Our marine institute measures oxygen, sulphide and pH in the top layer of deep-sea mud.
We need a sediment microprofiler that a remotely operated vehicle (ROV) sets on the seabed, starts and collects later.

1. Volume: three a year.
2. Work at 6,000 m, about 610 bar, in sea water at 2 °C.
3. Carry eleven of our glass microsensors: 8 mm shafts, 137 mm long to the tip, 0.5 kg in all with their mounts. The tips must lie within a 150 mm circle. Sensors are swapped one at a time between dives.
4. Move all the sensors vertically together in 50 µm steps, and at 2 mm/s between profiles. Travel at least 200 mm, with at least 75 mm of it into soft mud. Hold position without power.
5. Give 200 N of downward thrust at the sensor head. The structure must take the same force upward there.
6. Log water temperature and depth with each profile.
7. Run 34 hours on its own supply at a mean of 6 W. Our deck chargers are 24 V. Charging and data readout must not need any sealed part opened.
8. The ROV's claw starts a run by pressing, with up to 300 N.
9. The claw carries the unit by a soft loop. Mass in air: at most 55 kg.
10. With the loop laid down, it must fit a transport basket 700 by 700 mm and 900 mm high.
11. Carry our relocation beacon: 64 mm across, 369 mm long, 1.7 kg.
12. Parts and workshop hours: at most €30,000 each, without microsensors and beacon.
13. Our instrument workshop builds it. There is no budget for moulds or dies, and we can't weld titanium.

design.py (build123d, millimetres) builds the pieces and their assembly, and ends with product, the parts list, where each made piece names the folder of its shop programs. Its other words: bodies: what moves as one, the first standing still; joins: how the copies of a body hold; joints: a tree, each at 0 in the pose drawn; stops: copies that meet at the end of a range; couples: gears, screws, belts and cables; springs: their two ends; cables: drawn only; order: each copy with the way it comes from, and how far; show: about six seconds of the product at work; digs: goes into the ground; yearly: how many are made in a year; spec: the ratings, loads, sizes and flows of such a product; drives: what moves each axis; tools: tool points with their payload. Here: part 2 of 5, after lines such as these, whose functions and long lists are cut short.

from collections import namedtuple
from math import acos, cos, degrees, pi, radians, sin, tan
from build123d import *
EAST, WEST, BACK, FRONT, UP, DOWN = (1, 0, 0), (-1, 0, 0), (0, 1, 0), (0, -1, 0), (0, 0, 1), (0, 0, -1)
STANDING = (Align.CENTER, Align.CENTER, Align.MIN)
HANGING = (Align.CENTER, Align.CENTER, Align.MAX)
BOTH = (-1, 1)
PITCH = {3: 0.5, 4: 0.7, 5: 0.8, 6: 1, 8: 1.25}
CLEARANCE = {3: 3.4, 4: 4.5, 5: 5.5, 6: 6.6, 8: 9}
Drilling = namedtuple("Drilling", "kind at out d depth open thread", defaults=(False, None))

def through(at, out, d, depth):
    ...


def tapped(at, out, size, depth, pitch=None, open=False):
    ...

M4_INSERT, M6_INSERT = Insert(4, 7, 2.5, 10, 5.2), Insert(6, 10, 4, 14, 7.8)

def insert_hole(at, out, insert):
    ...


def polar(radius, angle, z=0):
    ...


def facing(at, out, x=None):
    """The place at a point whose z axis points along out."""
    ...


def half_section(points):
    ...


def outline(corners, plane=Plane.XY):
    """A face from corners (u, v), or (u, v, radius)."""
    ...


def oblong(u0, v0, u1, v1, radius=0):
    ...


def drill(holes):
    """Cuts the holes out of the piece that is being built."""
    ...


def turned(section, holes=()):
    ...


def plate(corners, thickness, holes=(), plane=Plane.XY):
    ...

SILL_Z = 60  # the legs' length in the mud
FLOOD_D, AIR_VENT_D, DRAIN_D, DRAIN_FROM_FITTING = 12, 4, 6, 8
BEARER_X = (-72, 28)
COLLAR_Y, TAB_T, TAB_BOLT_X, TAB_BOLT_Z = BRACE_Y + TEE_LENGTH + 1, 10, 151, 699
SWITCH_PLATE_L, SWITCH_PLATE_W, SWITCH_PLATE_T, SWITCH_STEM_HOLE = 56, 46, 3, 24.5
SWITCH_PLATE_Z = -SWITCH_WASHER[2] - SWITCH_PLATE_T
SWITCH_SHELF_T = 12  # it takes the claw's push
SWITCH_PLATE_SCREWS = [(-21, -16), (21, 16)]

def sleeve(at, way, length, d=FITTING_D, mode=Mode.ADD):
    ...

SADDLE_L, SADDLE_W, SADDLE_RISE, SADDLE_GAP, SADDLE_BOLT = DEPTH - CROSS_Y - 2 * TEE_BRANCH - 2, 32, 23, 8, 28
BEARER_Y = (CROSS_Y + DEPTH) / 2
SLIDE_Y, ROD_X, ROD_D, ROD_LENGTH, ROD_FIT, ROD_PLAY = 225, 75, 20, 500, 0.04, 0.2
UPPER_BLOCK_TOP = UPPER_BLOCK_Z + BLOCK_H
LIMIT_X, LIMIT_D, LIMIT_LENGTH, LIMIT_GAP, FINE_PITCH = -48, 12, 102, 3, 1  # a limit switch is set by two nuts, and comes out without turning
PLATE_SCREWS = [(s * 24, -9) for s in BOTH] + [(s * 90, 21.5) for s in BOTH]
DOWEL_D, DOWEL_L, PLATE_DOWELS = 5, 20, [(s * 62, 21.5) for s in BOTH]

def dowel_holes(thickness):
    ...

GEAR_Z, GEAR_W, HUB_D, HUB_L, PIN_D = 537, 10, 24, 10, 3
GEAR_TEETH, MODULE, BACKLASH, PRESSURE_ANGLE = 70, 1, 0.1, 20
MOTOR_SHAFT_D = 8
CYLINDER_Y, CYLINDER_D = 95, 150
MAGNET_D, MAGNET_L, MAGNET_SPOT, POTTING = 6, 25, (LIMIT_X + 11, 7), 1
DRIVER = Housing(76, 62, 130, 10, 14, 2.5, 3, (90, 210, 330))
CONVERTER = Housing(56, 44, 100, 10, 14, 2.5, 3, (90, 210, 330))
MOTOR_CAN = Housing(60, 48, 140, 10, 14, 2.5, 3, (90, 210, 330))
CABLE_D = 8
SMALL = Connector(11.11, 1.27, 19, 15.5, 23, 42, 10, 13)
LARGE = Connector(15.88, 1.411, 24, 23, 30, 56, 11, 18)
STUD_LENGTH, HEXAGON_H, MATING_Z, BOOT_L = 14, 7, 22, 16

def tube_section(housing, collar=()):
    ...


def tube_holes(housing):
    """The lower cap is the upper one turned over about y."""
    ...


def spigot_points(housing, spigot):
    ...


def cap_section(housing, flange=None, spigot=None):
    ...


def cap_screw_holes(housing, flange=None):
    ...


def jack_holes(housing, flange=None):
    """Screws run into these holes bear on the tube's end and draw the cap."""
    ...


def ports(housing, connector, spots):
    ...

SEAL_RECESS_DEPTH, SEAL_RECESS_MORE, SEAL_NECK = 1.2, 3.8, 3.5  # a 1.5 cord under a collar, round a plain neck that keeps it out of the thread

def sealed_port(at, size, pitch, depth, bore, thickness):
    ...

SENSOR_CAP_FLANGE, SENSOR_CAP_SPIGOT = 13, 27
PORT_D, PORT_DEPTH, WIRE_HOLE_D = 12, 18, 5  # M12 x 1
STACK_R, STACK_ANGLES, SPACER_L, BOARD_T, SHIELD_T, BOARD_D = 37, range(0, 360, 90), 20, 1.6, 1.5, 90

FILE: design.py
# Feedthrough, holder and sensor hang below z = 0, the outer face of the sensor cap. The holder is full of paraffin oil, which its bulb keeps at sea pressure.
# A box spanner tightens the feedthrough by its hexagon, for good. The holder is pushed straight onto its plain stub, over an O-ring, and is swivelled
# until its bulb points its way; a set screw above the nipple then enters a groove. So no holder turns a feedthrough, and each comes off alone.
# A holder is filled on the bench: the sensor closes its mouth, and oil goes in at the open top, with the bulb pumped until it is free of air. The stub
# drives the surplus over the brim, and shuts in only 0.2 ml more. The sensor screw stands in a groove of the sensor's plug, so the sensor cannot
# come out; eased one turn, it bleeds that oil off, and still holds.
COLLAR_AF, COLLAR_T, FEED_STUD, FEED_PIN_D, FEED_PIN_L = 19, 4, 16, 2, 6  # the hexagon's land carries the sea's push on the feedthrough
STUB_NECK_D, STUB_D, STUB_PLAY, STUB_STEP, STUB_END, STUB_RAMP = 11, 10, 0.1, -10.5, -17, 1.5
KEEP_Z, KEEP_ROOT_D, KEEP_W, STUB_SEAL_Z, STUB_SEAL_ROOT_D, SEAL_GROOVE_W = -7.5, 9, 3.2, -14, 7.6, 2
FEED_STEM_Z = SENSOR_CAP_FLANGE + SENSOR_CAP_SPIGOT + 3
HOLDER_D, HOLDER_END, NIPPLE_Z, NIPPLE_D = 17, -56, -20, 6
SHAFT_D, SHAFT_END, TIP_Z, HOLDER_SEAL_Z, HOLDER_SEAL_D = 8, -100, -154, -52, 10.4
HOLDER_GUIDE_D, HOLDER_GUIDE_Z = SHAFT_D + 0.2, -26  # 30 of guide bring the sensor within 0.15 of its pin
SENSOR_KEEP_Z, SENSOR_KEEP_ROOT_D, SENSOR_SCREW_L, SENSOR_SEAT_D, SENSOR_SEAT_DEPTH = -30, 5, 5, 6, 0.8


def groove(z, width, rim_d, root_d):
    """The corners of a groove in a section that runs upward."""
    return [(rim_d / 2, z - width / 2), (root_d / 2, z - width / 2), (root_d / 2, z + width / 2), (rim_d / 2, z + width / 2)]


STUB_SOCKET = [(STUB_D / 2, STUB_STEP - STUB_RAMP), (STUB_NECK_D / 2, STUB_STEP), (STUB_NECK_D / 2, -COLLAR_T, 0.5)]
HOLDER_SECTION = [(HOLDER_GUIDE_D / 2, HOLDER_END, 0.4), *groove(HOLDER_SEAL_Z, SEAL_GROOVE_W, HOLDER_GUIDE_D, HOLDER_SEAL_D), (HOLDER_GUIDE_D / 2, HOLDER_GUIDE_Z),
                  (STUB_D / 2, HOLDER_GUIDE_Z), *STUB_SOCKET, (HOLDER_D / 2, -COLLAR_T, 0.3), (HOLDER_D / 2, HOLDER_END, 1)]
KEEP_HOLE = tapped((HOLDER_D / 2, 0, KEEP_Z), EAST, 3, (HOLDER_D - KEEP_ROOT_D) / 2, open=True)
SENSOR_SCREW_SEAT = Drilling("flat", (HOLDER_D / 2, 0, SENSOR_KEEP_Z), EAST, SENSOR_SEAT_D, SENSOR_SEAT_DEPTH)
HOLDER_HOLES = [through((HOLDER_D / 2, 0, NIPPLE_Z), EAST, NIPPLE_D, 5), KEEP_HOLE, SENSOR_SCREW_SEAT, tapped(SENSOR_SCREW_SEAT.at, EAST, 3, 5, open=True)]
NIPPLE_COLLAR, NIPPLE_TAIL, NIPPLE_TAIL_D, NIPPLE_BORE = 4, 9, 7, 3
BARB_D, BARB_Z = 7.8, 9
NIPPLE_SECTION = [(NIPPLE_BORE / 2, -3), (NIPPLE_D / 2 - 0.04, -3, 0.3), (NIPPLE_D / 2 - 0.04, 0), (5.5, 0), (5.5, NIPPLE_COLLAR), (NIPPLE_TAIL_D / 2, NIPPLE_COLLAR),
                  (NIPPLE_TAIL_D / 2, BARB_Z), (BARB_D / 2, BARB_Z), (NIPPLE_TAIL_D / 2 - 0.3, NIPPLE_COLLAR + NIPPLE_TAIL), (NIPPLE_BORE / 2, NIPPLE_COLLAR + NIPPLE_TAIL)]
BULB_L, BULB_D, BULB_NECK_D, BULB_WALL, BULB_RING_AT = 42, 15, 9.6, 1, 1.5


def make_feedthrough():
    neck, stub, pin_end = STUB_NECK_D - STUB_PLAY, STUB_D - STUB_PLAY, STUB_END - FEED_PIN_L
    section = [(0, pin_end), (FEED_PIN_D / 2, pin_end, 0.3), (FEED_PIN_D / 2, STUB_END), (stub / 2, STUB_END, 0.5), *groove(STUB_SEAL_Z, SEAL_GROOVE_W, stub, STUB_SEAL_ROOT_D),
               (stub / 2, STUB_STEP), (neck / 2, STUB_STEP), *groove(KEEP_Z, KEEP_W, neck, KEEP_ROOT_D), (neck / 2, 0), (PORT_D / 2, 0), (PORT_D / 2, FEED_STUD, 0.6),
               (2, FEED_STUD), (2, FEED_STEM_Z), (0, FEED_STEM_Z)]
    with BuildPart() as piece:
        revolve(half_section(section), Axis.Z)
        extrude(hexagon(COLLAR_AF), -COLLAR_T)
    return piece.part


def make_holder():
    return turned(HOLDER_SECTION, HOLDER_HOLES)


def make_nipple():
    return turned(NIPPLE_SECTION)


def make_bulb():
    r, centre, bore = BULB_D / 2, BULB_L - BULB_D / 2, NIPPLE_TAIL_D / 2 - 0.1
    with BuildPart() as piece:
        with BuildSketch(Plane.XZ):
            with BuildLine():
                Polyline((r - BULB_WALL, centre), (bore, NIPPLE_TAIL + 1), (bore, 0), (BULB_NECK_D / 2, 0), (BULB_NECK_D / 2, NIPPLE_TAIL), (r, centre))
                CenterArc((0, centre), r, 0, 90)
                Line((0, BULB_L), (0, BULB_L - BULB_WALL))
                CenterArc((0, centre), r - BULB_WALL, 0, 90)
            make_face()
        revolve(axis=Axis.Z)
    return piece.part


def make_microsensor():  # 02
    top, r = STUB_END, SHAFT_D / 2
    return turned([(0, TIP_Z), (0.25, TIP_Z), (1, SHAFT_END - 18), (2, SHAFT_END - 8), (r, SHAFT_END), *groove(SENSOR_KEEP_Z, KEEP_W, SHAFT_D, SENSOR_KEEP_ROOT_D),
                   (r, top, 0.5), (FEED_PIN_D / 2, top), (FEED_PIN_D / 2, top - FEED_PIN_L - 1), (0, top - FEED_PIN_L - 1)])


def make_sensor_screw():
    r, h = CAP_HEAD[3][0] / 2, 2
    return socket_screw([*shank(3, SENSOR_SCREW_L), (1.5, 0), (r, 0), (r, h, 0.3), (0, h)], 2, h, 1.5)


STUB_PLUG_WAIST, STUB_PLUG_NOSE_D, PROBE_PLUG_END, REFERENCE_END = -26, 6, -34, -56


def make_stub_plug(end):
    """A moulded body that fills the room round a feedthrough's stub and pin; it is sealed and kept like a holder."""
    pin_end = STUB_END - FEED_PIN_L
    return turned([(0, end), (STUB_PLUG_NOSE_D / 2, end), (HOLDER_D / 2, STUB_PLUG_WAIST), (HOLDER_D / 2, -COLLAR_T), *STUB_SOCKET[::-1], (STUB_D / 2, STUB_END),
                   (FEED_PIN_D / 2, STUB_END), (FEED_PIN_D / 2, pin_end), (0, pin_end)], [KEEP_HOLE])


def make_probe_plug():
    return make_stub_plug(PROBE_PLUG_END)


def make_reference_electrode():
    return make_stub_plug(REFERENCE_END)


PROBE_D, PROBE_L, PROBE_HEAD_D, PROBE_HEAD_L = 7, 146, 15, 66
PROBE_AT, PROBE_TURN = (-1, 1), 152
TAPE_W, TAPE_T, TAPE_AT, TAPE_FOOT, TAPE_SHORT_FOOT = 30, 0.5, 68, 18, 6
CYLINDER_TAPE_Z, CYLINDER_TAPE_BEARING, CYLINDER_TAPE_W, CYLINDER_TAPE_SLOPE, CYLINDER_TAPE_ENDS = 352, 225, 19, 22, (-45, 105)


def make_side_probe():
    return turned([(0, 0), (PROBE_HEAD_D / 2, 0, 1), (PROBE_HEAD_D / 2, PROBE_HEAD_L - 16), (PROBE_D / 2 + 1.5, PROBE_HEAD_L), (PROBE_D / 2, PROBE_HEAD_L),
                   (PROBE_D / 2, PROBE_L, 1.5), (0, PROBE_L)])


def make_probe_tape():
    """Bridges the probe's sheath; the probe's axis is z, and the clamp plate lies on the -y side."""
    r, low = PROBE_D / 2, -PROBE_HEAD_D / 2
    with BuildPart() as piece:
        with BuildSketch():
            for grow, mode in ((TAPE_T, Mode.ADD), (0, Mode.SUBTRACT)):
                Circle(r + grow, mode=mode)
                with Locations((0, low / 2)):
                    Rectangle(2 * (r + grow), -low, mode=mode)
                if grow:
                    Polygon(*oblong(-r - TAPE_SHORT_FOOT, low, r + TAPE_FOOT, low + TAPE_T), align=None)
        extrude(amount=TAPE_W)
    return piece.part


def make_tape(d, width):
    return turned(oblong(d / 2, 0, d / 2 + TAPE_T, width))


def make_cylinder_tape():
    """A strip that climbs to the left; it crosses z = 0 on the x axis."""
    r, (start, end) = CYLINDER_D / 2, CYLINDER_TAPE_ENDS
    with BuildPart() as piece:
        revolve(Rot(0, 0, start) * half_section(oblong(r, -r, r + TAPE_T, r)), Axis.Z, end - start)
        with Locations(Rot(-CYLINDER_TAPE_SLOPE, 0, 0)):
            Box(4 * r, 4 * r, CYLINDER_TAPE_W, mode=Mode.INTERSECT)
    return piece.part


# Boards, and the places of their plugs
BOARD_HOLE_D, LEAK_PROBE_H = 3.2, 8
INPUT_ANGLES, PLUG_R, BUS_ANGLE, REFERENCE_ANGLE = (22.5, 67.5, 112.5, 157.5), 36, 315, 225
AMPLIFIER_TURNS = (0, 180, 90)
LOGGER_BUS_ANGLES, LOGGER_LINK_ANGLE, LOGGER_LEAK_ANGLE = (315, 135, 45), 225, 202.5
STACK_HOLES = [through(polar(STACK_R, a, BOARD_T), UP, BOARD_HOLE_D, BOARD_T) for a in STACK_ANGLES]
DRIVER_BOARD_W, DRIVER_BOARD_L = 54, 80
DRIVER_BOARD_SCREWS = [(x, y) for x in (-11, 11) for y in (-25, 25)]
DRIVER_PLUGS = {"motor": (-22.5, -35), "encoder": (-10, -35), "cylinder": (16, -35), "battery": (-5, 33), "deck": (-18, 33), "converter": (7, 33), "button": (20, 33)}


def disc(d, thickness, holes=()):
    with BuildPart() as piece:
        Cylinder(d / 2, thickness, align=STANDING)
        drill(holes)
    return piece.part


def make_amplifier_board():
    return disc(BOARD_D, BOARD_T, STACK_HOLES)


def make_logger_board():
    return disc(BOARD_D, BOARD_T, STACK_HOLES)


SHIELD_HOLES = [through(polar(STACK_R, a, SHIELD_T), UP, CLEARANCE[3], SHIELD_T) for a in STACK_ANGLES]


def make_shield_plate():
    return disc(BOARD_D, SHIELD_T, SHIELD_HOLES)


def make_driver_board():
    corners = oblong(-DRIVER_BOARD_W / 2, -DRIVER_BOARD_L / 2, DRIVER_BOARD_W / 2, DRIVER_BOARD_L / 2)
    return plate(corners, BOARD_T, [through((x, y, BOARD_T), UP, BOARD_HOLE_D, BOARD_T) for x, y in DRIVER_BOARD_SCREWS])


# Driver and converter housings lie along y, clamped between the carrier's halves.
HOUSING_Z, DRIVER_X, DRIVER_Y, CONVERTER_X, CONVERTER_Y = 664, 0, 275, 112, 290
TRAY_W, TRAY_T, TRAY_BEND_R, TRAY_L, TRAY_DROP, TRAY_FLANGE = 32, 2, 2, 84, 10, 16
TRAY_SCREW_X, TRAY_SCREW_DROP, TRAY_BOARD_Y, STANDOFF_D, STANDOFF_L = 8, 20.5, 51, 4.2, 8
DRIVER_FRONT_PORTS = ports(DRIVER, LARGE, [(-17, 0), (17, 0)])
DRIVER_BACK_PORTS = ports(DRIVER, SMALL, [(x, y) for y in (15, -15) for x in (15, -15)])
# Each back cap has a vent screw, which is eased before the housing is opened
VENT_SCREW, VENT_SCREW_L, VENT_SCREW_HEAD_D, VENT_SCREW_HEAD_H = 5, 10, 11, 4
DRIVER_VENT, CONVERTER_VENT = (sealed_port((0, y, housing.flange), VENT_SCREW, PITCH[VENT_SCREW], VENT_SCREW_L + 2, 3, housing.flange + housing.spigot)
                               for housing, y in ((DRIVER, 0), (CONVERTER, -13)))
DRIVER_FRONT_HOLES = [*cap_screw_holes(DRIVER), *jack_holes(DRIVER), *DRIVER_FRONT_PORTS,
                      *[tapped((s * TRAY_SCREW_X, -TRAY_SCREW_DROP, -DRIVER.spigot), DOWN, 3, 8) for s in BOTH]]
DRIVER_BACK_HOLES = [*cap_screw_holes(DRIVER), *jack_holes(DRIVER), *DRIVER_BACK_PORTS, *DRIVER_VENT]
MODULE_SCREW_X = 14.5
CONVERTER_FRONT_PORTS = ports(CONVERTER, SMALL, [(0, 0)])
CONVERTER_BACK_PORTS = ports(CONVERTER, SMALL, [(0, 6)])  # one plug for the link and the gauge, so fingers get all round its sleeve
CONVERTER_FRONT_HOLES = [*cap_screw_holes(CONVERTER), *jack_holes(CONVERTER), *CONVERTER_FRONT_PORTS,
                         *[tapped((s * MODULE_SCREW_X, 0, -CONVERTER.spigot), DOWN, 3, 8) for s in BOTH]]
CONVERTER_BACK_HOLES = [*cap_screw_holes(CONVERTER), *jack_holes(CONVERTER), *CONVERTER_BACK_PORTS, *CONVERTER_VENT]


def make_vent_screw():
    r, h = VENT_SCREW_HEAD_D / 2, VENT_SCREW_HEAD_H
    return socket_screw([*shank(VENT_SCREW, VENT_SCREW_L), (VENT_SCREW / 2, 0), (r, 0), (r, h, 0.5), (0, h)], 4, h, 2.5)


def make_driver_tube():
    return turned(tube_section(DRIVER), tube_holes(DRIVER))


def make_driver_front_cap():
    return turned(cap_section(DRIVER), DRIVER_FRONT_HOLES)


def make_driver_back_cap():
    return turned(cap_section(DRIVER), DRIVER_BACK_HOLES)


def make_converter_tube():
    return turned(tube_section(CONVERTER), tube_holes(CONVERTER))


def make_converter_front_cap():
    return turned(cap_section(CONVERTER), CONVERTER_FRONT_HOLES)


def make_converter_back_cap():
    return turned(cap_section(CONVERTER), CONVERTER_BACK_HOLES)


# The tray's origin is on the housing's axis, at the inner face of the front cap.
TRAY_FLANGE_HOLES = [through((s * TRAY_SCREW_X, TRAY_T, -TRAY_SCREW_DROP), BACK, CLEARANCE[3], TRAY_T) for s in BOTH]
TRAY_BOARD_HOLES = [through((x, TRAY_BOARD_Y + y, -TRAY_DROP), UP, STANDOFF_D, TRAY_T) for x, y in DRIVER_BOARD_SCREWS]


def make_driver_tray():
    top, low = -TRAY_DROP, -TRAY_DROP - TRAY_FLANGE
    section = [(0, low), (TRAY_T, low), (TRAY_T, top - TRAY_T, TRAY_BEND_R), (TRAY_L, top - TRAY_T), (TRAY_L, top), (0, top, TRAY_BEND_R + TRAY_T)]
    with BuildPart() as piece:
        extrude(outline(section, Plane.YZ), TRAY_W / 2, both=True)
        drill(TRAY_FLANGE_HOLES + TRAY_BOARD_HOLES)
    return piece.part


MODULE_BASE_T, MODULE_L = 2, 34


def make_converter():
    with BuildPart() as piece:
        Cylinder(19, MODULE_BASE_T, align=STANDING)
        Box(20, 26, MODULE_L, align=STANDING)
        drill([through((s * MODULE_SCREW_X, 0, MODULE_BASE_T), UP, CLEARANCE[3], MODULE_BASE_T) for s in BOTH])
    return piece.part


# The carrier's halves have their origin on the front face, at the height of the housings' axes.
CARRIER_Y, CARRIER_T, CARRIER_HALF, CARRIER_ABOVE, CARRIER_BELOW, CARRIER_GAP = COLLAR_Y + TAB_T / 2, 20, 162, 48, 50, 1
CARRIER_SCREW_X = (-TAB_BOLT_X, -50, 61, TAB_BOLT_X)
CARRIER_SEATS = [(DRIVER_X, DRIVER.d), (CONVERTER_X, CONVERTER.d)]
GAUGE_D, GAUGE_L, GAUGE_NOSE, GAUGE_CLIP_AT, GAUGE_TURN = 24, 152, 18, 22, 117
GAUGE_CLIP_SPOT, CLIP_REACH, CLIP_T, CLIP_W = (-62, 5), 20, 1, 12
CLIP_SCREW_SPOT = tuple(a + b for a, b in zip(GAUGE_CLIP_SPOT, polar(CLIP_REACH, GAUGE_TURN - 90)))
CARRIER_TAB_HOLES = [tapped((s * TAB_BOLT_X, 0, TAB_BOLT_Z - HOUSING_Z), FRONT, 6, CARRIER_T, open=True) for s in BOTH]
UPPER_CARRIER_HOLES = [*[tapped((x, CARRIER_T / 2, CARRIER_GAP / 2), DOWN, 6, 17) for x in CARRIER_SCREW_X], *CARRIER_TAB_HOLES,
                       tapped((*CLIP_SCREW_SPOT, CARRIER_ABOVE), UP, 4, 12)]
CARRIER_SCREW_HOLES = [through((x, CARRIER_T / 2, -CARRIER_BELOW), DOWN, CLEARANCE[6], CARRIER_BELOW) for x in CARRIER_SCREW_X]


def make_carrier(z0, z1, holes):
    with BuildPart() as piece:
        extrude(outline(oblong(-CARRIER_HALF, z0, CARRIER_HALF, z1), Plane.XZ), CARRIER_T, dir=BACK)
        for x, d in CARRIER_SEATS:
            sleeve((x, 0, 0), BACK, CARRIER_T, d, Mode.SUBTRACT)
        drill(holes)
    return piece.part


def make_upper_carrier():
    return make_carrier(CARRIER_GAP / 2, CARRIER_ABOVE, UPPER_CARRIER_HOLES)


def make_lower_carrier():
    return make_carrier(-CARRIER_BELOW, -CARRIER_GAP / 2, CARRIER_SCREW_HOLES)


def make_depth_gauge():
    return turned([(0, 0), (GAUGE_D / 2, 0, 3), (GAUGE_D / 2, GAUGE_L - GAUGE_NOSE), (2, GAUGE_L), (0, GAUGE_L)])


def make_gauge_clip():
    low = -GAUGE_D / 2 - CLIP_T
    with BuildPart() as piece:
        with BuildSketch():
            Circle(GAUGE_D / 2 + CLIP_T)
            Polygon((0, low), (-CLIP_REACH - 6, low), (-CLIP_REACH - 6, low + 2 * CLIP_T), (0, low + 2 * CLIP_T), align=None)
            Circle(GAUGE_D / 2, mode=Mode.SUBTRACT)
        extrude(amount=CLIP_W / 2, both=True)
        drill([through((-CLIP_REACH, low + 2 * CLIP_T, 0), BACK, CLEARANCE[4], 2 * CLIP_T)])
    return piece.part


# ---------------------------------------------------------------- drive: an oil-filled can behind the screw

MOTOR_Y = SLIDE_Y + MODULE * GEAR_TEETH
MOTOR_PLATE_T, PILLAR_R, PILLAR_ANGLES, PILLAR_D = 10, 44, (90, 228, 312), 12  # the two front pillars keep fingers and cables out of the mesh
# Two dowels locate the plate on the block, and each pillar has a spigot in the plate and in the head: the gears' centres hold within 0.15,
# and their backlash allows 0.27. The head is of aluminium like the rest, so its screws stay tight at depth.
PILLAR_SEAT_D, PILLAR_SEAT_DEPTH, PILLAR_PLAY, PILLAR_SPIGOT = 9, 3.5, 0.03, 3
# The left dowel stands in a reamed hole, the right one in a slot that points at it and takes up the scatter of their distance
DOWEL_SLOT_W, DOWEL_SLOT_L, DOWEL_SLOT_AT = DOWEL_D + 0.03, 7, PLATE_DOWELS[1]
HEAD_Z, HEAD_D = 522, 104
MOTOR_D, MOTOR_L, MOTOR_PILOT_D, MOTOR_PILOT_T, MOTOR_SCREW_R, MOTOR_SHAFT_L = 36, 112, 22, 2, 14, 35
LIP_SEAL_D, LIP_SEAL_T, MOTOR_ROOM_D = 16, 5, MOTOR_D + 3
MOTOR_SCREW_ANGLES = range(45, 360, 90)
PILLAR_L = UPPER_BLOCK_TOP - HEAD_Z - MOTOR_CAN.flange
MOTOR_PLATE_OUTLINE = [(-34, -18, 5), (34, -18, 5), (34, 13, 3), (100, 13, 2), (100, 30, 2), (54, 30, 5), (54, 90, 10), (14, 124, 10),
                       (-14, 124, 10), (-54, 90, 10), (-54, 30, 5), (-100, 30, 2), (-100, 13, 2), (-34, 13, 3)]
MOTOR_PLATE_EYE_D = 23
MOTOR_PLATE_SCREW_HOLES = [through((x, y, MOTOR_PLATE_T), UP, CLEARANCE[5], MOTOR_PLATE_T) for x, y in PLATE_SCREWS]
PILLAR_SPOTS = [(x, y + MOTOR_Y - SLIDE_Y) for x, y, _ in (polar(PILLAR_R, a) for a in PILLAR_ANGLES)]
PILLAR_TOP_HOLES = [through((x, y, MOTOR_PLATE_T), UP, CLEARANCE[6], MOTOR_PLATE_T) for x, y in PILLAR_SPOTS]
PILLAR_TOP_SEATS = [Drilling("seat", (x, y, 0), DOWN, PILLAR_SEAT_D, PILLAR_SEAT_DEPTH) for x, y in PILLAR_SPOTS]
MOTOR_PLATE_HOLES = [*MOTOR_PLATE_SCREW_HOLES, *PILLAR_TOP_HOLES, *PILLAR_TOP_SEATS, dowel_holes(MOTOR_PLATE_T)[0]]


def make_motor_plate():
    with BuildPart() as piece:
        extrude(outline(MOTOR_PLATE_OUTLINE), MOTOR_PLATE_T, dir=UP)
        drill([through((0, 0, MOTOR_PLATE_T), UP, MOTOR_PLATE_EYE_D, MOTOR_PLATE_T), *MOTOR_PLATE_HOLES])
        with BuildSketch():
            with Locations(DOWEL_SLOT_AT):
                SlotOverall(DOWEL_SLOT_L, DOWEL_SLOT_W)
        extrude(amount=MOTOR_PLATE_T, mode=Mode.SUBTRACT)
    return piece.part


PILLAR_SPIGOT_R, PILLAR_TOP = (PILLAR_SEAT_D - PILLAR_PLAY) / 2, PILLAR_L + PILLAR_SPIGOT
PILLAR_SECTION = [(0, -PILLAR_SPIGOT), (PILLAR_SPIGOT_R, -PILLAR_SPIGOT, 0.5), (PILLAR_SPIGOT_R, 0), (PILLAR_D / 2, 0, 0.3),
                  (PILLAR_D / 2, PILLAR_L, 0.3), (PILLAR_SPIGOT_R, PILLAR_L), (PILLAR_SPIGOT_R, PILLAR_TOP, 0.5), (0, PILLAR_TOP)]
PILLAR_HOLES = [tapped((0, 0, -PILLAR_SPIGOT), DOWN, 6, 14), tapped((0, 0, PILLAR_TOP), UP, 6, 14)]


def make_pillar():
    return turned(PILLAR_SECTION, PILLAR_HOLES)


HEAD_SECTION = [(MOTOR_ROOM_D / 2, -MOTOR_CAN.spigot, 0.5), *spigot_points(MOTOR_CAN, MOTOR_CAN.spigot), (HEAD_D / 2, 0, 0.5), (HEAD_D / 2, MOTOR_CAN.flange, 0.5),
                (LIP_SEAL_D / 2, MOTOR_CAN.flange, 0.5), (LIP_SEAL_D / 2, MOTOR_CAN.flange - LIP_SEAL_T), (5.5, MOTOR_CAN.flange - LIP_SEAL_T), (5.5, MOTOR_PILOT_T + 0.5),
                (MOTOR_PILOT_D / 2 + 0.02, MOTOR_PILOT_T + 0.5), (MOTOR_PILOT_D / 2 + 0.02, 0, 0.3), (MOTOR_ROOM_D / 2, 0)]
MOTOR_SCREW_HOLES = [through(polar(MOTOR_SCREW_R, a, MOTOR_CAN.flange), UP, CLEARANCE[3], MOTOR_CAN.flange) for a in MOTOR_SCREW_ANGLES]
PILLAR_FOOT_HOLES = [through(polar(PILLAR_R, a, MOTOR_CAN.flange), UP, CLEARANCE[6], MOTOR_CAN.flange) for a in PILLAR_ANGLES]
PILLAR_FOOT_SEATS = [Drilling("seat", hole.at, UP, PILLAR_SEAT_D, PILLAR_SEAT_DEPTH) for hole in PILLAR_FOOT_HOLES]
# Oil is pumped in at the check valve in the cap. The can's air rises beside the motor and leaves by a drilling to the head's rim, where the bleed screw
# comes right out, to the right, for a hose union or a vacuum line. More oil then flushes the hose into the bellows, whose air is let out at its top.
BLEED_R, BLEED_Z, OIL_WAY_D, BLEED_SEAT_DEPTH = 17, MOTOR_CAN.flange / 2, 3, 0.5
BLEED_PORT = tapped((HEAD_D / 2, 0, BLEED_Z), EAST, 5, 12)
BLEED_RISER = Drilling("blind", (BLEED_R, 0, 0), DOWN, 4, BLEED_Z + 2)
HEAD_HOLES = [*cap_screw_holes(MOTOR_CAN), *MOTOR_SCREW_HOLES, *PILLAR_FOOT_HOLES, *PILLAR_FOOT_SEATS, BLEED_PORT, BLEED_RISER,
              Drilling("blind", BLEED_PORT.at, EAST, OIL_WAY_D, HEAD_D / 2 - BLEED_R), Drilling("flat", BLEED_PORT.at, EAST, 12, BLEED_SEAT_DEPTH)]
MOTOR_PORTS = ports(MOTOR_CAN, SMALL, [(-9, 0)])
HOSE_PORT, FILL_PORT = (tapped((x, y, MOTOR_CAN.flange), UP, 5, MOTOR_CAN.flange + MOTOR_CAN.spigot, open=True) for x, y in ((13, -7), (11, 9)))
MOTOR_CAP_HOLES = [*cap_screw_holes(MOTOR_CAN), *MOTOR_PORTS, HOSE_PORT, FILL_PORT]
MOTOR_THREADS = [tapped(polar(MOTOR_SCREW_R, a), UP, 3, 7) for a in MOTOR_SCREW_ANGLES]
HOSE_UNION_L, HOSE_UNION_STUD, UNION_NUT_D = 18, 10, 8.6


def make_motor_head():
    return turned(HEAD_SECTION, HEAD_HOLES)


def make_motor_can():
    return turned(tube_section(MOTOR_CAN), tube_holes(MOTOR_CAN))


def make_motor_cap():
    return turned(cap_section(MOTOR_CAN), MOTOR_CAP_HOLES)


def make_gearmotor():
    bore = MOTOR_SHAFT_D / 2 + 0.03
    return turned([(0, -MOTOR_L), (13, -MOTOR_L, 1), (13, -100), (15, -100), (15, -46), (MOTOR_D / 2, -46, 0.5), (MOTOR_D / 2, 0, 0.5), (MOTOR_PILOT_D / 2, 0),
                   (MOTOR_PILOT_D / 2, MOTOR_PILOT_T, 0.3), (bore, MOTOR_PILOT_T), (bore, -16), (0, -16)], MOTOR_THREADS)


def make_gearmotor_shaft():
    with BuildPart() as piece:
        revolve(half_section([(0, -15.9), (MOTOR_SHAFT_D / 2, -15.9), (MOTOR_SHAFT_D / 2, MOTOR_SHAFT_L, 0.5), (0, MOTOR_SHAFT_L)]), Axis.Z)
        drill([through((MOTOR_SHAFT_D / 2, 0, MOTOR_SHAFT_L - HUB_L / 2), EAST, PIN_D, MOTOR_SHAFT_D)])
    return piece.part


def make_lip_seal():
    r, lip = LIP_SEAL_D / 2 + 0.1, MOTOR_SHAFT_D / 2
    return turned([(lip, 0.5), (lip + 1.2, 0.5), (lip + 1.6, 3.5), (r - 1.2, 3.5), (r - 1.2, 0), (r, 0), (r, LIP_SEAL_T), (lip + 0.6, LIP_SEAL_T), (lip, 1.5)])


def make_hose_union():
    with BuildPart() as piece:
        revolve(half_section([(0, -HOSE_UNION_STUD), (2.5, -HOSE_UNION_STUD, 0.5), (2.5, 7), (UNION_NUT_D / 2, 7), (UNION_NUT_D / 2, HOSE_UNION_L, 0.5), (0, HOSE_UNION_L)]), Axis.Z)
        extrude(hexagon(9), 5)
        Hole(1.25)
    return piece.part


def make_valve(stud, stud_length, across_flats, body, height):
    with BuildPart() as piece:
        revolve(half_section([*shank(stud, stud_length), (stud / 2, 2), (body / 2, 2), (body / 2, height, 1), (0, height)]), Axis.Z)
        extrude(hexagon(across_flats), 5)
    return piece.part


def make_fill_valve():
    return make_valve(5, HOSE_UNION_STUD, 9, 7, 14)


def make_limit_switch():
    return turned([(0, 0), (LIMIT_D / 2, 0, 0.6), (LIMIT_D / 2, LIMIT_LENGTH, 0.6), (0, LIMIT_LENGTH)])


# ---------------------------------------------------------------- battery and oil compensator
# The box is filled with oil until the diaphragm bulges by 150 ml into the lid; depth and cold take up to 110 ml of that.
# Gas from charging, or gas that swells on the way up, leaves by a relief valve in the top at 0.1 bar, which puts 0.7 kN on the lid's 18 screws.
# The fuse is changed under its own cap in the top. The lid comes off only for new cells, after the oil has run out at the plug in the floor.
# The battery's origin is the middle of its bottom front edge. All inside it

BATTERY_AT = (-12.5, 340, SILL_Z + SADDLE_RISE)
BATTERY_W, BATTERY_T, BATTERY_H, BATTERY_EDGE_R = 213, 91, 400, 10
CELL_W, CELL_T, CELL_H, TERMINAL_X, TERMINAL_DROP = 181, 77, 167, 78, 12  # 12 V 18 Ah block, each size +-2
PULL_STRAP_X, PULL_STRAP_W, PULL_STRAP_T = 10, 16, 0.25  # it goes round both cells, and draws them out square
# Each cell stands on two rubber pads. Cushions of open-cell polyester foam, which the oil soaks, take up the cells' tolerance:
# behind them 8 is squeezed to 5.25 +-2, and above them 20 to 14.5 +-4.
PAD_T, PAD_W, PAD_X = 8, 30, 45
BACK_CUSHION_T, BACK_CUSHION_L, BACK_GAP, TOP_CUSHION_T, TOP_GAP = 8, 140, 5, 20, 14.5
CELL_STACK_H = 2 * (PAD_T + CELL_H)
CELL_ROOM_Z, CELL_ROOM_R = 21, 10.5
CELL_ROOM_W, CELL_ROOM_T, CELL_ROOM_H = CELL_W + 4, CELL_T + 2 * PULL_STRAP_T + BACK_GAP, CELL_STACK_H + TOP_GAP
CELL_GAP_Z, BATTERY_ROOF = CELL_ROOM_Z + (CELL_STACK_H + PAD_T) / 2, BATTERY_H - CELL_ROOM_Z - CELL_ROOM_H
CELL_Y = BATTERY_T - PULL_STRAP_T - CELL_T / 2
CELL_ROOM = oblong(-CELL_ROOM_W / 2, CELL_ROOM_Z, CELL_ROOM_W / 2, CELL_ROOM_Z + CELL_ROOM_H, CELL_ROOM_R)
DIAPHRAGM_T, BATTERY_LID_T, BATTERY_LID_RECESS = 2, 10, 5
BEAD_W, BEAD_H = 1.5, 0.5  # a bead round the room squeezes the diaphragm by 25 %
BEAD = oblong(-CELL_ROOM_W / 2 - BEAD_W, CELL_ROOM_Z - BEAD_W, CELL_ROOM_W / 2 + BEAD_W, CELL_ROOM_Z + CELL_ROOM_H + BEAD_W, CELL_ROOM_R + BEAD_W)
CELL_FLOOR_Y, CHANNEL_W, CHANNEL_DEPTH = BATTERY_T - CELL_ROOM_T, 20, 3.5
CHANNEL_Z = (CELL_GAP_Z - 5, CELL_ROOM_Z + CELL_ROOM_H - 11)  # the upper cell's leads lie in two channels
LID_RECESS = oblong(-70, CELL_ROOM_Z + 20, 70, CELL_ROOM_Z + CELL_ROOM_H - 20, CELL_ROOM_R)  # its rim holds the cells
BATTERY_BACK = BATTERY_T + DIAPHRAGM_T + BATTERY_LID_T
# Each lid screw clamps a steel sleeve onto its insert, so the key's torque never reaches the plastic; the seal puts some 200 N, or 1.2 MPa, on an insert.
LID_SLEEVE, LID_SLEEVE_HOLE = (4.3, 6, DIAPHRAGM_T + BATTERY_LID_T), 6.6
LID_SCREW_OFF, LID_ROWS, LID_END_SCREW_X = 7.5, 7, 28

LID_SCREW_PITCH = (CELL_ROOM_H + 2 * LID_SCREW_OFF) / (LID_ROWS - 1)
LID_SCREW_X, LID_SCREW_ROWS = CELL_ROOM_W / 2 + LID_SCREW_OFF, [CELL_ROOM_Z - LID_SCREW_OFF + k * LID_SCREW_PITCH for k in range(LID_ROWS)]
BATTERY_LID_SPOTS = [*[(s * LID_SCREW_X, z) for s in BOTH for z in LID_SCREW_ROWS], *[(s * LID_END_SCREW_X, z) for s in BOTH for z in (LID_SCREW_ROWS[0], LID_SCREW_ROWS[-1])]]
STRAPPED_SPOTS = [(-LID_SCREW_X, z) for z in LID_SCREW_ROWS[-2:]]
BATTERY_OUTLINE = oblong(-BATTERY_W / 2, 0, BATTERY_W / 2, BATTERY_H)
PENETRATOR_PORT = tapped((-18, 0, CELL_GAP_Z), FRONT, SMALL.stud, CELL_FLOOR_Y, SMALL.pitch, open=True)
BATTERY_FILL_PORT = tapped((-73, 74, BATTERY_H), UP, 5, BATTERY_ROOF, open=True)
BATTERY_DRAIN_PORT = tapped((75, BATTERY_T / 2, 0), DOWN, 5, CELL_ROOM_Z, open=True)
RELIEF_PORT = tapped((18, BATTERY_T / 2, BATTERY_H), UP, SMALL.stud, BATTERY_ROOF, SMALL.pitch, open=True)
FUSE_PORT = tapped((71, BATTERY_T / 2, BATTERY_H), UP, LARGE.stud, BATTERY_ROOF, LARGE.pitch, open=True)
LID_INSERT_HOLES = [insert_hole((x, BATTERY_T, z), BACK, M4_INSERT) for x, z in BATTERY_LID_SPOTS]
FOOT_INSERT_HOLES = [insert_hole((x - BATTERY_AT[0], BEARER_Y + s * SADDLE_BOLT - BATTERY_AT[1], 0), DOWN, M6_INSERT) for x in BEARER_X for s in BOTH]
BATTERY_HOLES = [*LID_INSERT_HOLES, *FOOT_INSERT_HOLES, PENETRATOR_PORT, BATTERY_FILL_PORT, BATTERY_DRAIN_PORT, RELIEF_PORT, FUSE_PORT]


def make_battery_box():
    with BuildPart() as piece:
        extrude(outline(BATTERY_OUTLINE, Plane.XZ), BATTERY_T, dir=BACK)
        fillet(piece.edges().filter_by(Axis.Z).group_by(Axis.Y)[0], BATTERY_EDGE_R)
        extrude(outline(BEAD, Plane.XZ.offset(-BATTERY_T)), BEAD_H, dir=BACK)
        extrude(outline(CELL_ROOM, Plane.XZ.offset(-CELL_FLOOR_Y)), CELL_ROOM_T + BEAD_H, dir=BACK, mode=Mode.SUBTRACT)
        with BuildSketch(Plane.XZ.offset(-CELL_FLOOR_Y)):
            with Locations(*[(s * TERMINAL_X, sum(CHANNEL_Z) / 2) for s in BOTH]):
                SlotCenterToCenter(CHANNEL_Z[1] - CHANNEL_Z[0], CHANNEL_W, 90)
        extrude(amount=CHANNEL_DEPTH, mode=Mode.SUBTRACT)
        drill(BATTERY_HOLES)
    return piece.part


DIAPHRAGM_HOLES = [through((x, DIAPHRAGM_T, z), BACK, LID_SLEEVE_HOLE, DIAPHRAGM_T) for x, z in BATTERY_LID_SPOTS]
BATTERY_LID_HOLES = [*[through((x, BATTERY_LID_T, z), BACK, LID_SLEEVE_HOLE, BATTERY_LID_T) for x, z in BATTERY_LID_SPOTS],
                     *[through((0, BATTERY_LID_T, z), BACK, 8, BATTERY_LID_T) for z in LID_SCREW_ROWS[1::2]]]


def make_diaphragm():
    return plate(BATTERY_OUTLINE, DIAPHRAGM_T, DIAPHRAGM_HOLES, Plane.XZ.offset(-DIAPHRAGM_T))


def make_battery_lid():
    with BuildPart() as piece:
        extrude(outline(BATTERY_OUTLINE, Plane.XZ), BATTERY_LID_T, dir=BACK)
        extrude(outline(LID_RECESS, Plane.XZ), BATTERY_LID_RECESS, dir=BACK, mode=Mode.SUBTRACT)
        drill(BATTERY_LID_HOLES)
    return piece.part


def make_cell():
    with BuildPart() as piece:
        Box(CELL_W, CELL_T, CELL_H, align=STANDING)
        fillet(piece.edges().filter_by(Axis.Z), 3)
        with Locations(*[(s * TERMINAL_X, 0, CELL_H) for s in BOTH]):
            Box(CELL_W - 2 * TERMINAL_X, CELL_T, TERMINAL_DROP, align=HANGING, mode=Mode.SUBTRACT)
        with Locations(*[(s * TERMINAL_X, 0, CELL_H - TERMINAL_DROP) for s in BOTH]):
            Cylinder(6, 4, align=STANDING)
    return piece.part


def make_pull_strap():
    """Its origin is that of the lower cell."""
    half, top = CELL_T / 2, CELL_STACK_H - PAD_T
    with BuildPart() as piece:
        for grow, mode in ((PULL_STRAP_T, Mode.ADD), (0, Mode.SUBTRACT)):
            extrude(outline(oblong(-half - grow, -grow, half + grow, top + grow), Plane.YZ), PULL_STRAP_W / 2, both=True, mode=mode)
    return piece.part


def make_relief_valve():
    return make_valve(SMALL.stud, BATTERY_ROOF, SMALL.hexagon, 17, 18)


PAD_OUTLINE = oblong(-PAD_W / 2, -20, PAD_W / 2, 20, 3)
BACK_CUSHION_OUTLINE = oblong(-PAD_W / 2, -BACK_CUSHION_L / 2, PAD_W / 2, BACK_CUSHION_L / 2, 3)


def make_cell_pad():
    return plate(PAD_OUTLINE, PAD_T)


def make_back_cushion():
    return plate(BACK_CUSHION_OUTLINE, BACK_CUSHION_T)


def make_top_cushion():
    return plate(PAD_OUTLINE, TOP_CUSHION_T)


FUSE_CAP_D, FUSE_H, FUSE_LEAD_Y = 22, 26, 4


def make_fuse():
    return make_valve(LARGE.stud, BATTERY_ROOF, LARGE.hexagon, FUSE_CAP_D, FUSE_H)


PENETRATOR_RISE, PENETRATOR_ARM, PENETRATOR_WAY = 16, 32, (-1, 0, -1)


def make_penetrator():
    with BuildPart() as piece:
        Cylinder(SMALL.stud / 2, BATTERY_T - CELL_ROOM_T, align=HANGING)
        extrude(hexagon(SMALL.hexagon), 5)
        Cylinder(7.5, PENETRATOR_RISE + 7, align=STANDING)
        with Locations(facing((0, 0, PENETRATOR_RISE), EAST)):
            Cone(6.5, 4.5, PENETRATOR_ARM, align=STANDING)
    return piece.part


# The compensator's origin is the middle of its bottom. A spring's 28 N on the bellows keep the oil 0.2 bar over the sea; depth and cold take 15 of its
# 100 ml. The pale piston shows at three sight holes in the back. Four screws free the box from its straps.
# A banjo bolt holds the bellows on the floor, and a drilling leads from it to the hose's union in the back, 20 above the battery's tie. The bellows' ceiling
COMPENSATOR_W, COMPENSATOR_T, COMPENSATOR_H, COMPENSATOR_LID_T = 86, 70, 150, 10
COMPENSATOR_AT = (-170, BATTERY_AT[1] + BATTERY_BACK - COMPENSATOR_T / 2, 352)
COMPENSATOR_OUTLINE = oblong(-COMPENSATOR_W / 2, -COMPENSATOR_T / 2, COMPENSATOR_W / 2, COMPENSATOR_T / 2, 3)
BLADDER_ROOM_D, BLADDER_FLOOR, BLADDER_NECK_D, BLADDER_NECK_H, BLADDER_BOSS_D, BLADDER_BOSS_H = 50, 12, 22, 11, 12, 14
BANJO_D, BANJO_L, BANJO_AF, BANJO_HEAD_H, BANJO_WAIST_D, BANJO_BORE, BANJO_WASHER = 10, 23, 14, 6, 8, 5, (10.5, 20, 2)  # DIN 7643, M10 x 1
BANJO_THREAD_Z = -BANJO_WASHER[2] - BLADDER_FLOOR + 2
BELLOWS_D, BELLOWS_ROOT_D, BELLOWS_WALL, BELLOWS_FOOT, BELLOWS_FOLD, BELLOWS_FOLDS = 46, 38, 1.5, 16, 11, 6
BELLOWS_H = BELLOWS_FOOT + BELLOWS_FOLDS * BELLOWS_FOLD + 3
PISTON_Z, PISTON_D, PISTON_T, PISTON_BOSS_D, PISTON_BOSS_H = BLADDER_FLOOR + BELLOWS_H, BLADDER_ROOM_D - 1, 10, 27, 4
OIL_SPRING_D, OIL_SPRING_WIRE, OIL_SPRING_COILS, OIL_SPRING_FREE = 32, 2, 12, 110
OIL_SPRING_SEAT = Drilling("flat", (0, 0, 0), DOWN, OIL_SPRING_D + 1, 3)
OIL_SPRING_L = COMPENSATOR_H + OIL_SPRING_SEAT.depth - PISTON_Z - PISTON_T
PISTON_BORE = BLADDER_BOSS_D + 0.5
PISTON_SECTION = [(PISTON_BORE / 2, 0), (PISTON_D / 2, 0, 1), (PISTON_D / 2, PISTON_T, 0.5), (PISTON_BOSS_D / 2, PISTON_T), (PISTON_BOSS_D / 2, PISTON_T + PISTON_BOSS_H, 1),
                  (PISTON_BORE / 2, PISTON_T + PISTON_BOSS_H)]
SIGHT_HOLES = [through((0, COMPENSATOR_T / 2, PISTON_Z + PISTON_T / 2 - 12 * k), BACK, 6, 12) for k in range(3)]
COMPENSATOR_SCREWS = [(x, y) for x in (-35, 35) for y in (-27, 27)]
STRAP_SCREW_X, STRAP_W, STRAP_T = (-28, 24), 16, 3
STRAP_Z = [BATTERY_AT[2] + z for _, z in STRAPPED_SPOTS]
DRAIN_PORT = tapped((10, -COMPENSATOR_T / 2, 99), FRONT, 5, 14, open=True)
OIL_PORT = tapped((0, COMPENSATOR_T / 2, BLADDER_FLOOR / 2), BACK, 5, HOSE_UNION_STUD + 2)
COMPENSATOR_HOLES = [Drilling("flat", (0, 0, COMPENSATOR_H), UP, BLADDER_ROOM_D, COMPENSATOR_H - BLADDER_FLOOR),
                     through((0, 0, 0), DOWN, BANJO_D + 0.5, BLADDER_FLOOR), *[through((s * 19, 0, 0), DOWN, 5, BLADDER_FLOOR) for s in BOTH],
                     OIL_PORT, Drilling("blind", OIL_PORT.at, BACK, OIL_WAY_D, (COMPENSATOR_T - BANJO_WAIST_D) / 2),
                     *[tapped((x, y, COMPENSATOR_H), UP, 4, 12) for x, y in COMPENSATOR_SCREWS], DRAIN_PORT, *SIGHT_HOLES,
                     *[tapped((x, COMPENSATOR_T / 2, z - COMPENSATOR_AT[2]), BACK, 4, 11) for x in STRAP_SCREW_X for z in STRAP_Z]]
VALVE_ROD_HOLE = through((0, 0, COMPENSATOR_LID_T), UP, 5, COMPENSATOR_LID_T)
COMPENSATOR_LID_HOLES = [hole for x, y in COMPENSATOR_SCREWS for hole in (through((x, y, COMPENSATOR_LID_T), UP, CLEARANCE[4], COMPENSATOR_LID_T),
                                                                          Drilling("sink", (x, y, COMPENSATOR_LID_T), UP, 9, 0))] + [OIL_SPRING_SEAT, VALVE_ROD_HOLE]
STRAP_HOLE_X = (*STRAP_SCREW_X, BATTERY_AT[0] - LID_SCREW_X - COMPENSATOR_AT[0])
STRAP_OUTLINE = oblong(STRAP_HOLE_X[0] - 8, -STRAP_W / 2, STRAP_HOLE_X[-1] + 8, STRAP_W / 2, 3)
STRAP_HOLES = [through((x, 0, STRAP_T), UP, CLEARANCE[4], STRAP_T) for x in STRAP_HOLE_X]


def make_compensator_box():
    return plate(COMPENSATOR_OUTLINE, COMPENSATOR_H, COMPENSATOR_HOLES)


def make_compensator_lid():
    return plate(COMPENSATOR_OUTLINE, COMPENSATOR_LID_T, COMPENSATOR_LID_HOLES)


def make_compensator_strap():
    return plate(STRAP_OUTLINE, STRAP_T, STRAP_HOLES)


def make_bladder():
    neck, boss, top = BLADDER_NECK_D / 2, BLADDER_BOSS_D / 2, BELLOWS_H + BLADDER_BOSS_H
    folds = [((BELLOWS_ROOT_D if k % 2 else BELLOWS_D) / 2, BELLOWS_FOOT + k * BELLOWS_FOLD / 2) for k in range(2 * BELLOWS_FOLDS + 1)]
    outside = [(BANJO_D / 2, 0), (neck, 0), (neck, BLADDER_NECK_H - BELLOWS_WALL), (BELLOWS_D / 2, BELLOWS_FOOT - BELLOWS_WALL), *folds, (BELLOWS_D / 2, BELLOWS_H),
               (boss, BELLOWS_H), (boss, top, 1)]
    inside = [(2.5, top), (2.5, BELLOWS_H), (boss, BELLOWS_H - 2), *[(r - BELLOWS_WALL, z) for r, z in folds[::-1]], (neck, BLADDER_NECK_H), (BANJO_D / 2, BLADDER_NECK_H)]
    return turned(outside + inside)


def make_banjo_bolt():
    r, bore, middle = BANJO_D / 2, BANJO_BORE / 2, -BANJO_WASHER[2] - BLADDER_FLOOR / 2
    waist = groove(middle, 2 * (middle - BANJO_THREAD_Z), BANJO_D, BANJO_WAIST_D)
    with BuildPart() as piece:
        revolve(half_section([(bore, -BANJO_L), (r, -BANJO_L, 0.6), *waist, (r, 0), (0, 0), (0, middle + 3), (bore, middle + 3)]), Axis.Z)
        extrude(hexagon(BANJO_AF), BANJO_HEAD_H)
        drill([through((0, r, middle), BACK, OIL_WAY_D, BANJO_D)])
    return piece.part


def make_compensator_piston():
    return turned(PISTON_SECTION)


def make_compensator_spring():
    return turned(oblong(OIL_SPRING_D / 2 - OIL_SPRING_WIRE, 0, OIL_SPRING_D / 2, OIL_SPRING_L))


# ---------------------------------------------------------------- start button: z = 0 on top of its washer

BUTTON_TRAVEL, SWITCH_H, SWITCH_D, SWITCH_RIBBED_D, SWITCH_RIBBED_H = 5, 48, 26, 33, 21
SWITCH_STEM_D, SWITCH_STEM_PITCH, SWITCH_STEM_END = 24, 1.5, -33
PLUNGER_D, PLUNGER_TAIL_D, SPRING_FLOOR, SPRING_TOP, CHAMBER_TOP = 12, 7, 14, 36, 6
BUTTON_SPRING_D, BUTTON_SPRING_WIRE, BUTTON_SPRING_FREE, BUTTON_SPRING_COILS = 10, 1, 27, 6
SWITCH_RIBS = [p for z in range(2, SWITCH_RIBBED_H - 2, 2) for p in ((SWITCH_RIBBED_D / 2, z), (SWITCH_RIBBED_D / 2 - 1, z), (SWITCH_RIBBED_D / 2 - 1, z + 1), (SWITCH_RIBBED_D / 2, z + 1))]
SWITCH_SECTION = [(7, SWITCH_STEM_END, 0.5), (SWITCH_STEM_D / 2, SWITCH_STEM_END, 1), (SWITCH_STEM_D / 2, -3), (10.9, -3), (10.9, 0), (SWITCH_RIBBED_D / 2, 0), *SWITCH_RIBS,
                  (SWITCH_RIBBED_D / 2, SWITCH_RIBBED_H, 0.5), (SWITCH_D / 2, SWITCH_RIBBED_H), (SWITCH_D / 2, SWITCH_H, 1), (PLUNGER_D / 2, SWITCH_H, 0.5),
                  (PLUNGER_D / 2, SPRING_FLOOR), (PLUNGER_TAIL_D / 2 + 0.25, SPRING_FLOOR), (PLUNGER_TAIL_D / 2 + 0.25, CHAMBER_TOP), (7, CHAMBER_TOP)]
BUTTON_Z = SWITCH_H + BUTTON_TRAVEL
PLUNGER_SECTION = [(0, CHAMBER_TOP), (PLUNGER_TAIL_D / 2, CHAMBER_TOP, 0.4), (PLUNGER_TAIL_D / 2, SPRING_TOP), (PLUNGER_D / 2 - 0.05, SPRING_TOP, 0.4),
                   (PLUNGER_D / 2 - 0.05, BUTTON_Z), (8.5, BUTTON_Z), (8.5, BUTTON_Z + 5, 1), (0, BUTTON_Z + 5)]
PLUNGER_HOLES = [tapped((0, 0, CHAMBER_TOP), DOWN, 4, 9)]
BOOT_TOP, BOOT_D, BOOT_WAIST, BOOT_END, BOOT_END_D, REED_D, REED_NECK_END = SWITCH_PLATE_Z - SWITCH_SHELF_T, 42, -80, -137, 22, 10, -160
BOOT_ROOM = 27
BOOT_FLOOD_HOLE = through((0, BOOT_D / 2, BOOT_TOP - BOOT_ROOM + 3), BACK, AIR_VENT_D, 12)  # the sea stands on both ends of the plunger
BOOT_THREAD = Drilling("tapped", (0, 0, BOOT_TOP), UP, SWITCH_STEM_D - SWITCH_STEM_PITCH, 21, True, (SWITCH_STEM_D, SWITCH_STEM_PITCH, 21))
BOOT_SECTION = [(REED_D / 2, BOOT_END, 0.5), (BOOT_END_D / 2 - 2, BOOT_END), (BOOT_END_D / 2, BOOT_END + 3), (BOOT_END_D / 2 + 1, BOOT_END + 20), (BOOT_D / 2, BOOT_WAIST),
                (BOOT_D / 2, BOOT_TOP, 0.5), (BOOT_THREAD.d / 2, BOOT_TOP), (BOOT_THREAD.d / 2, BOOT_TOP - BOOT_ROOM), (REED_D / 2, BOOT_TOP - BOOT_ROOM)]
SWITCH_PLATE_OUTLINE = oblong(-SWITCH_PLATE_L / 2, -SWITCH_PLATE_W / 2, SWITCH_PLATE_L / 2, SWITCH_PLATE_W / 2, 4)
SWITCH_PLATE_SCREW_HOLES = [through((x, y, SWITCH_PLATE_T), UP, CLEARANCE[3], SWITCH_PLATE_T) for x, y in SWITCH_PLATE_SCREWS]
SWITCH_PLATE_HOLES = [through((0, 0, SWITCH_PLATE_T), UP, SWITCH_STEM_HOLE, SWITCH_PLATE_T), *SWITCH_PLATE_SCREW_HOLES]
# A washer stops the plunger's rise. The magnet lies unloaded in the head of the washer's screw, potted under 1 of epoxy. The reed's contact lies
STOP_WASHER_T, BUTTON_MAGNET_D, BUTTON_MAGNET_L, REED_GAP = 0.8, 4, 2, 1
MAGNET_SCREW_D, MAGNET_SCREW_L, MAGNET_SCREW_RELIEF, MAGNET_HEAD_AF, MAGNET_HEAD_H = 4, 8, 2, 7, 6
MAGNET_SCREW_Z = CHAMBER_TOP - STOP_WASHER_T
REED_TOP = MAGNET_SCREW_Z - MAGNET_HEAD_H - BUTTON_TRAVEL - REED_GAP
MAGNET_HEAD_R = MAGNET_HEAD_AF / 2 / cos(radians(30))
MAGNET_SCREW_SECTION = [(0, -MAGNET_SCREW_L), (MAGNET_SCREW_D / 2, -MAGNET_SCREW_L, 0.5), (MAGNET_SCREW_D / 2, -MAGNET_SCREW_RELIEF), (1.5, -MAGNET_SCREW_RELIEF), (1.5, 0),
                        (MAGNET_HEAD_R, 0), (MAGNET_HEAD_R, MAGNET_HEAD_H), (0, MAGNET_HEAD_H)]
BUTTON_MAGNET_POCKET = Drilling("flat", (0, 0, MAGNET_HEAD_H), UP, BUTTON_MAGNET_D + 0.2, BUTTON_MAGNET_L + POTTING)


def make_magnet_screw():
    with BuildPart() as piece:
        revolve(half_section(MAGNET_SCREW_SECTION), Axis.Z)
        extrude(hexagon(MAGNET_HEAD_AF), MAGNET_SCREW_L, both=True, mode=Mode.INTERSECT)
        drill([BUTTON_MAGNET_POCKET])
    return piece.part


def make_switch_body():
    return turned(SWITCH_SECTION)


def make_plunger():
    return turned(PLUNGER_SECTION, PLUNGER_HOLES)


def make_switch_boot():
    return turned(BOOT_SECTION, [BOOT_THREAD, BOOT_FLOOD_HOLE])


def make_switch_plate():
    return plate(SWITCH_PLATE_OUTLINE, SWITCH_PLATE_T, SWITCH_PLATE_HOLES)


def make_button_spring():
    return turned(oblong(BUTTON_SPRING_D / 2 - BUTTON_SPRING_WIRE, 0, BUTTON_SPRING_D / 2, SPRING_TOP - SPRING_FLOOR))


def make_reed_switch():
    r = REED_D / 2 - 0.05
    return turned([(0, REED_NECK_END), (4.5, REED_NECK_END), (6.5, BOOT_END), (r, BOOT_END), (r, REED_TOP, 1), (0, REED_TOP)])


# ---------------------------------------------------------------- connectors: z = 0 on the housing's face


def hexagon(across_flats):
    with BuildSketch() as sketch:
        RegularPolygon(across_flats / 2, 6, major_radius=False)
    return sketch.sketch


def plug_end(size):
    return HEXAGON_H + 1 + size.length + BOOT_L


def make_bulkhead(size):
    with BuildPart() as piece:
        revolve(half_section([(0, -STUD_LENGTH), (size.stud / 2, -STUD_LENGTH, 0.7), (size.stud / 2, 2), (size.body / 2, 2), (size.body / 2, MATING_Z, 0.7), (0, MATING_Z)]), Axis.Z)
        extrude(hexagon(size.hexagon), HEXAGON_H)
        revolve(half_section(oblong(size.seal / 2, 0, (size.seal + SEAL_RECESS_MORE) / 2, SEAL_RECESS_DEPTH)), Axis.Z, mode=Mode.SUBTRACT)
    return piece.part


def make_plug(size):
    shoulder, r = HEXAGON_H + size.length - 4, size.body / 2
    return turned([(CABLE_D / 2, MATING_Z), (r - 0.2, MATING_Z), (r - 0.2, shoulder), (r - 1.7, shoulder), (r - 1.7, shoulder + 8), (size.boot / 2, plug_end(size)),
                   (CABLE_D / 2, plug_end(size))])
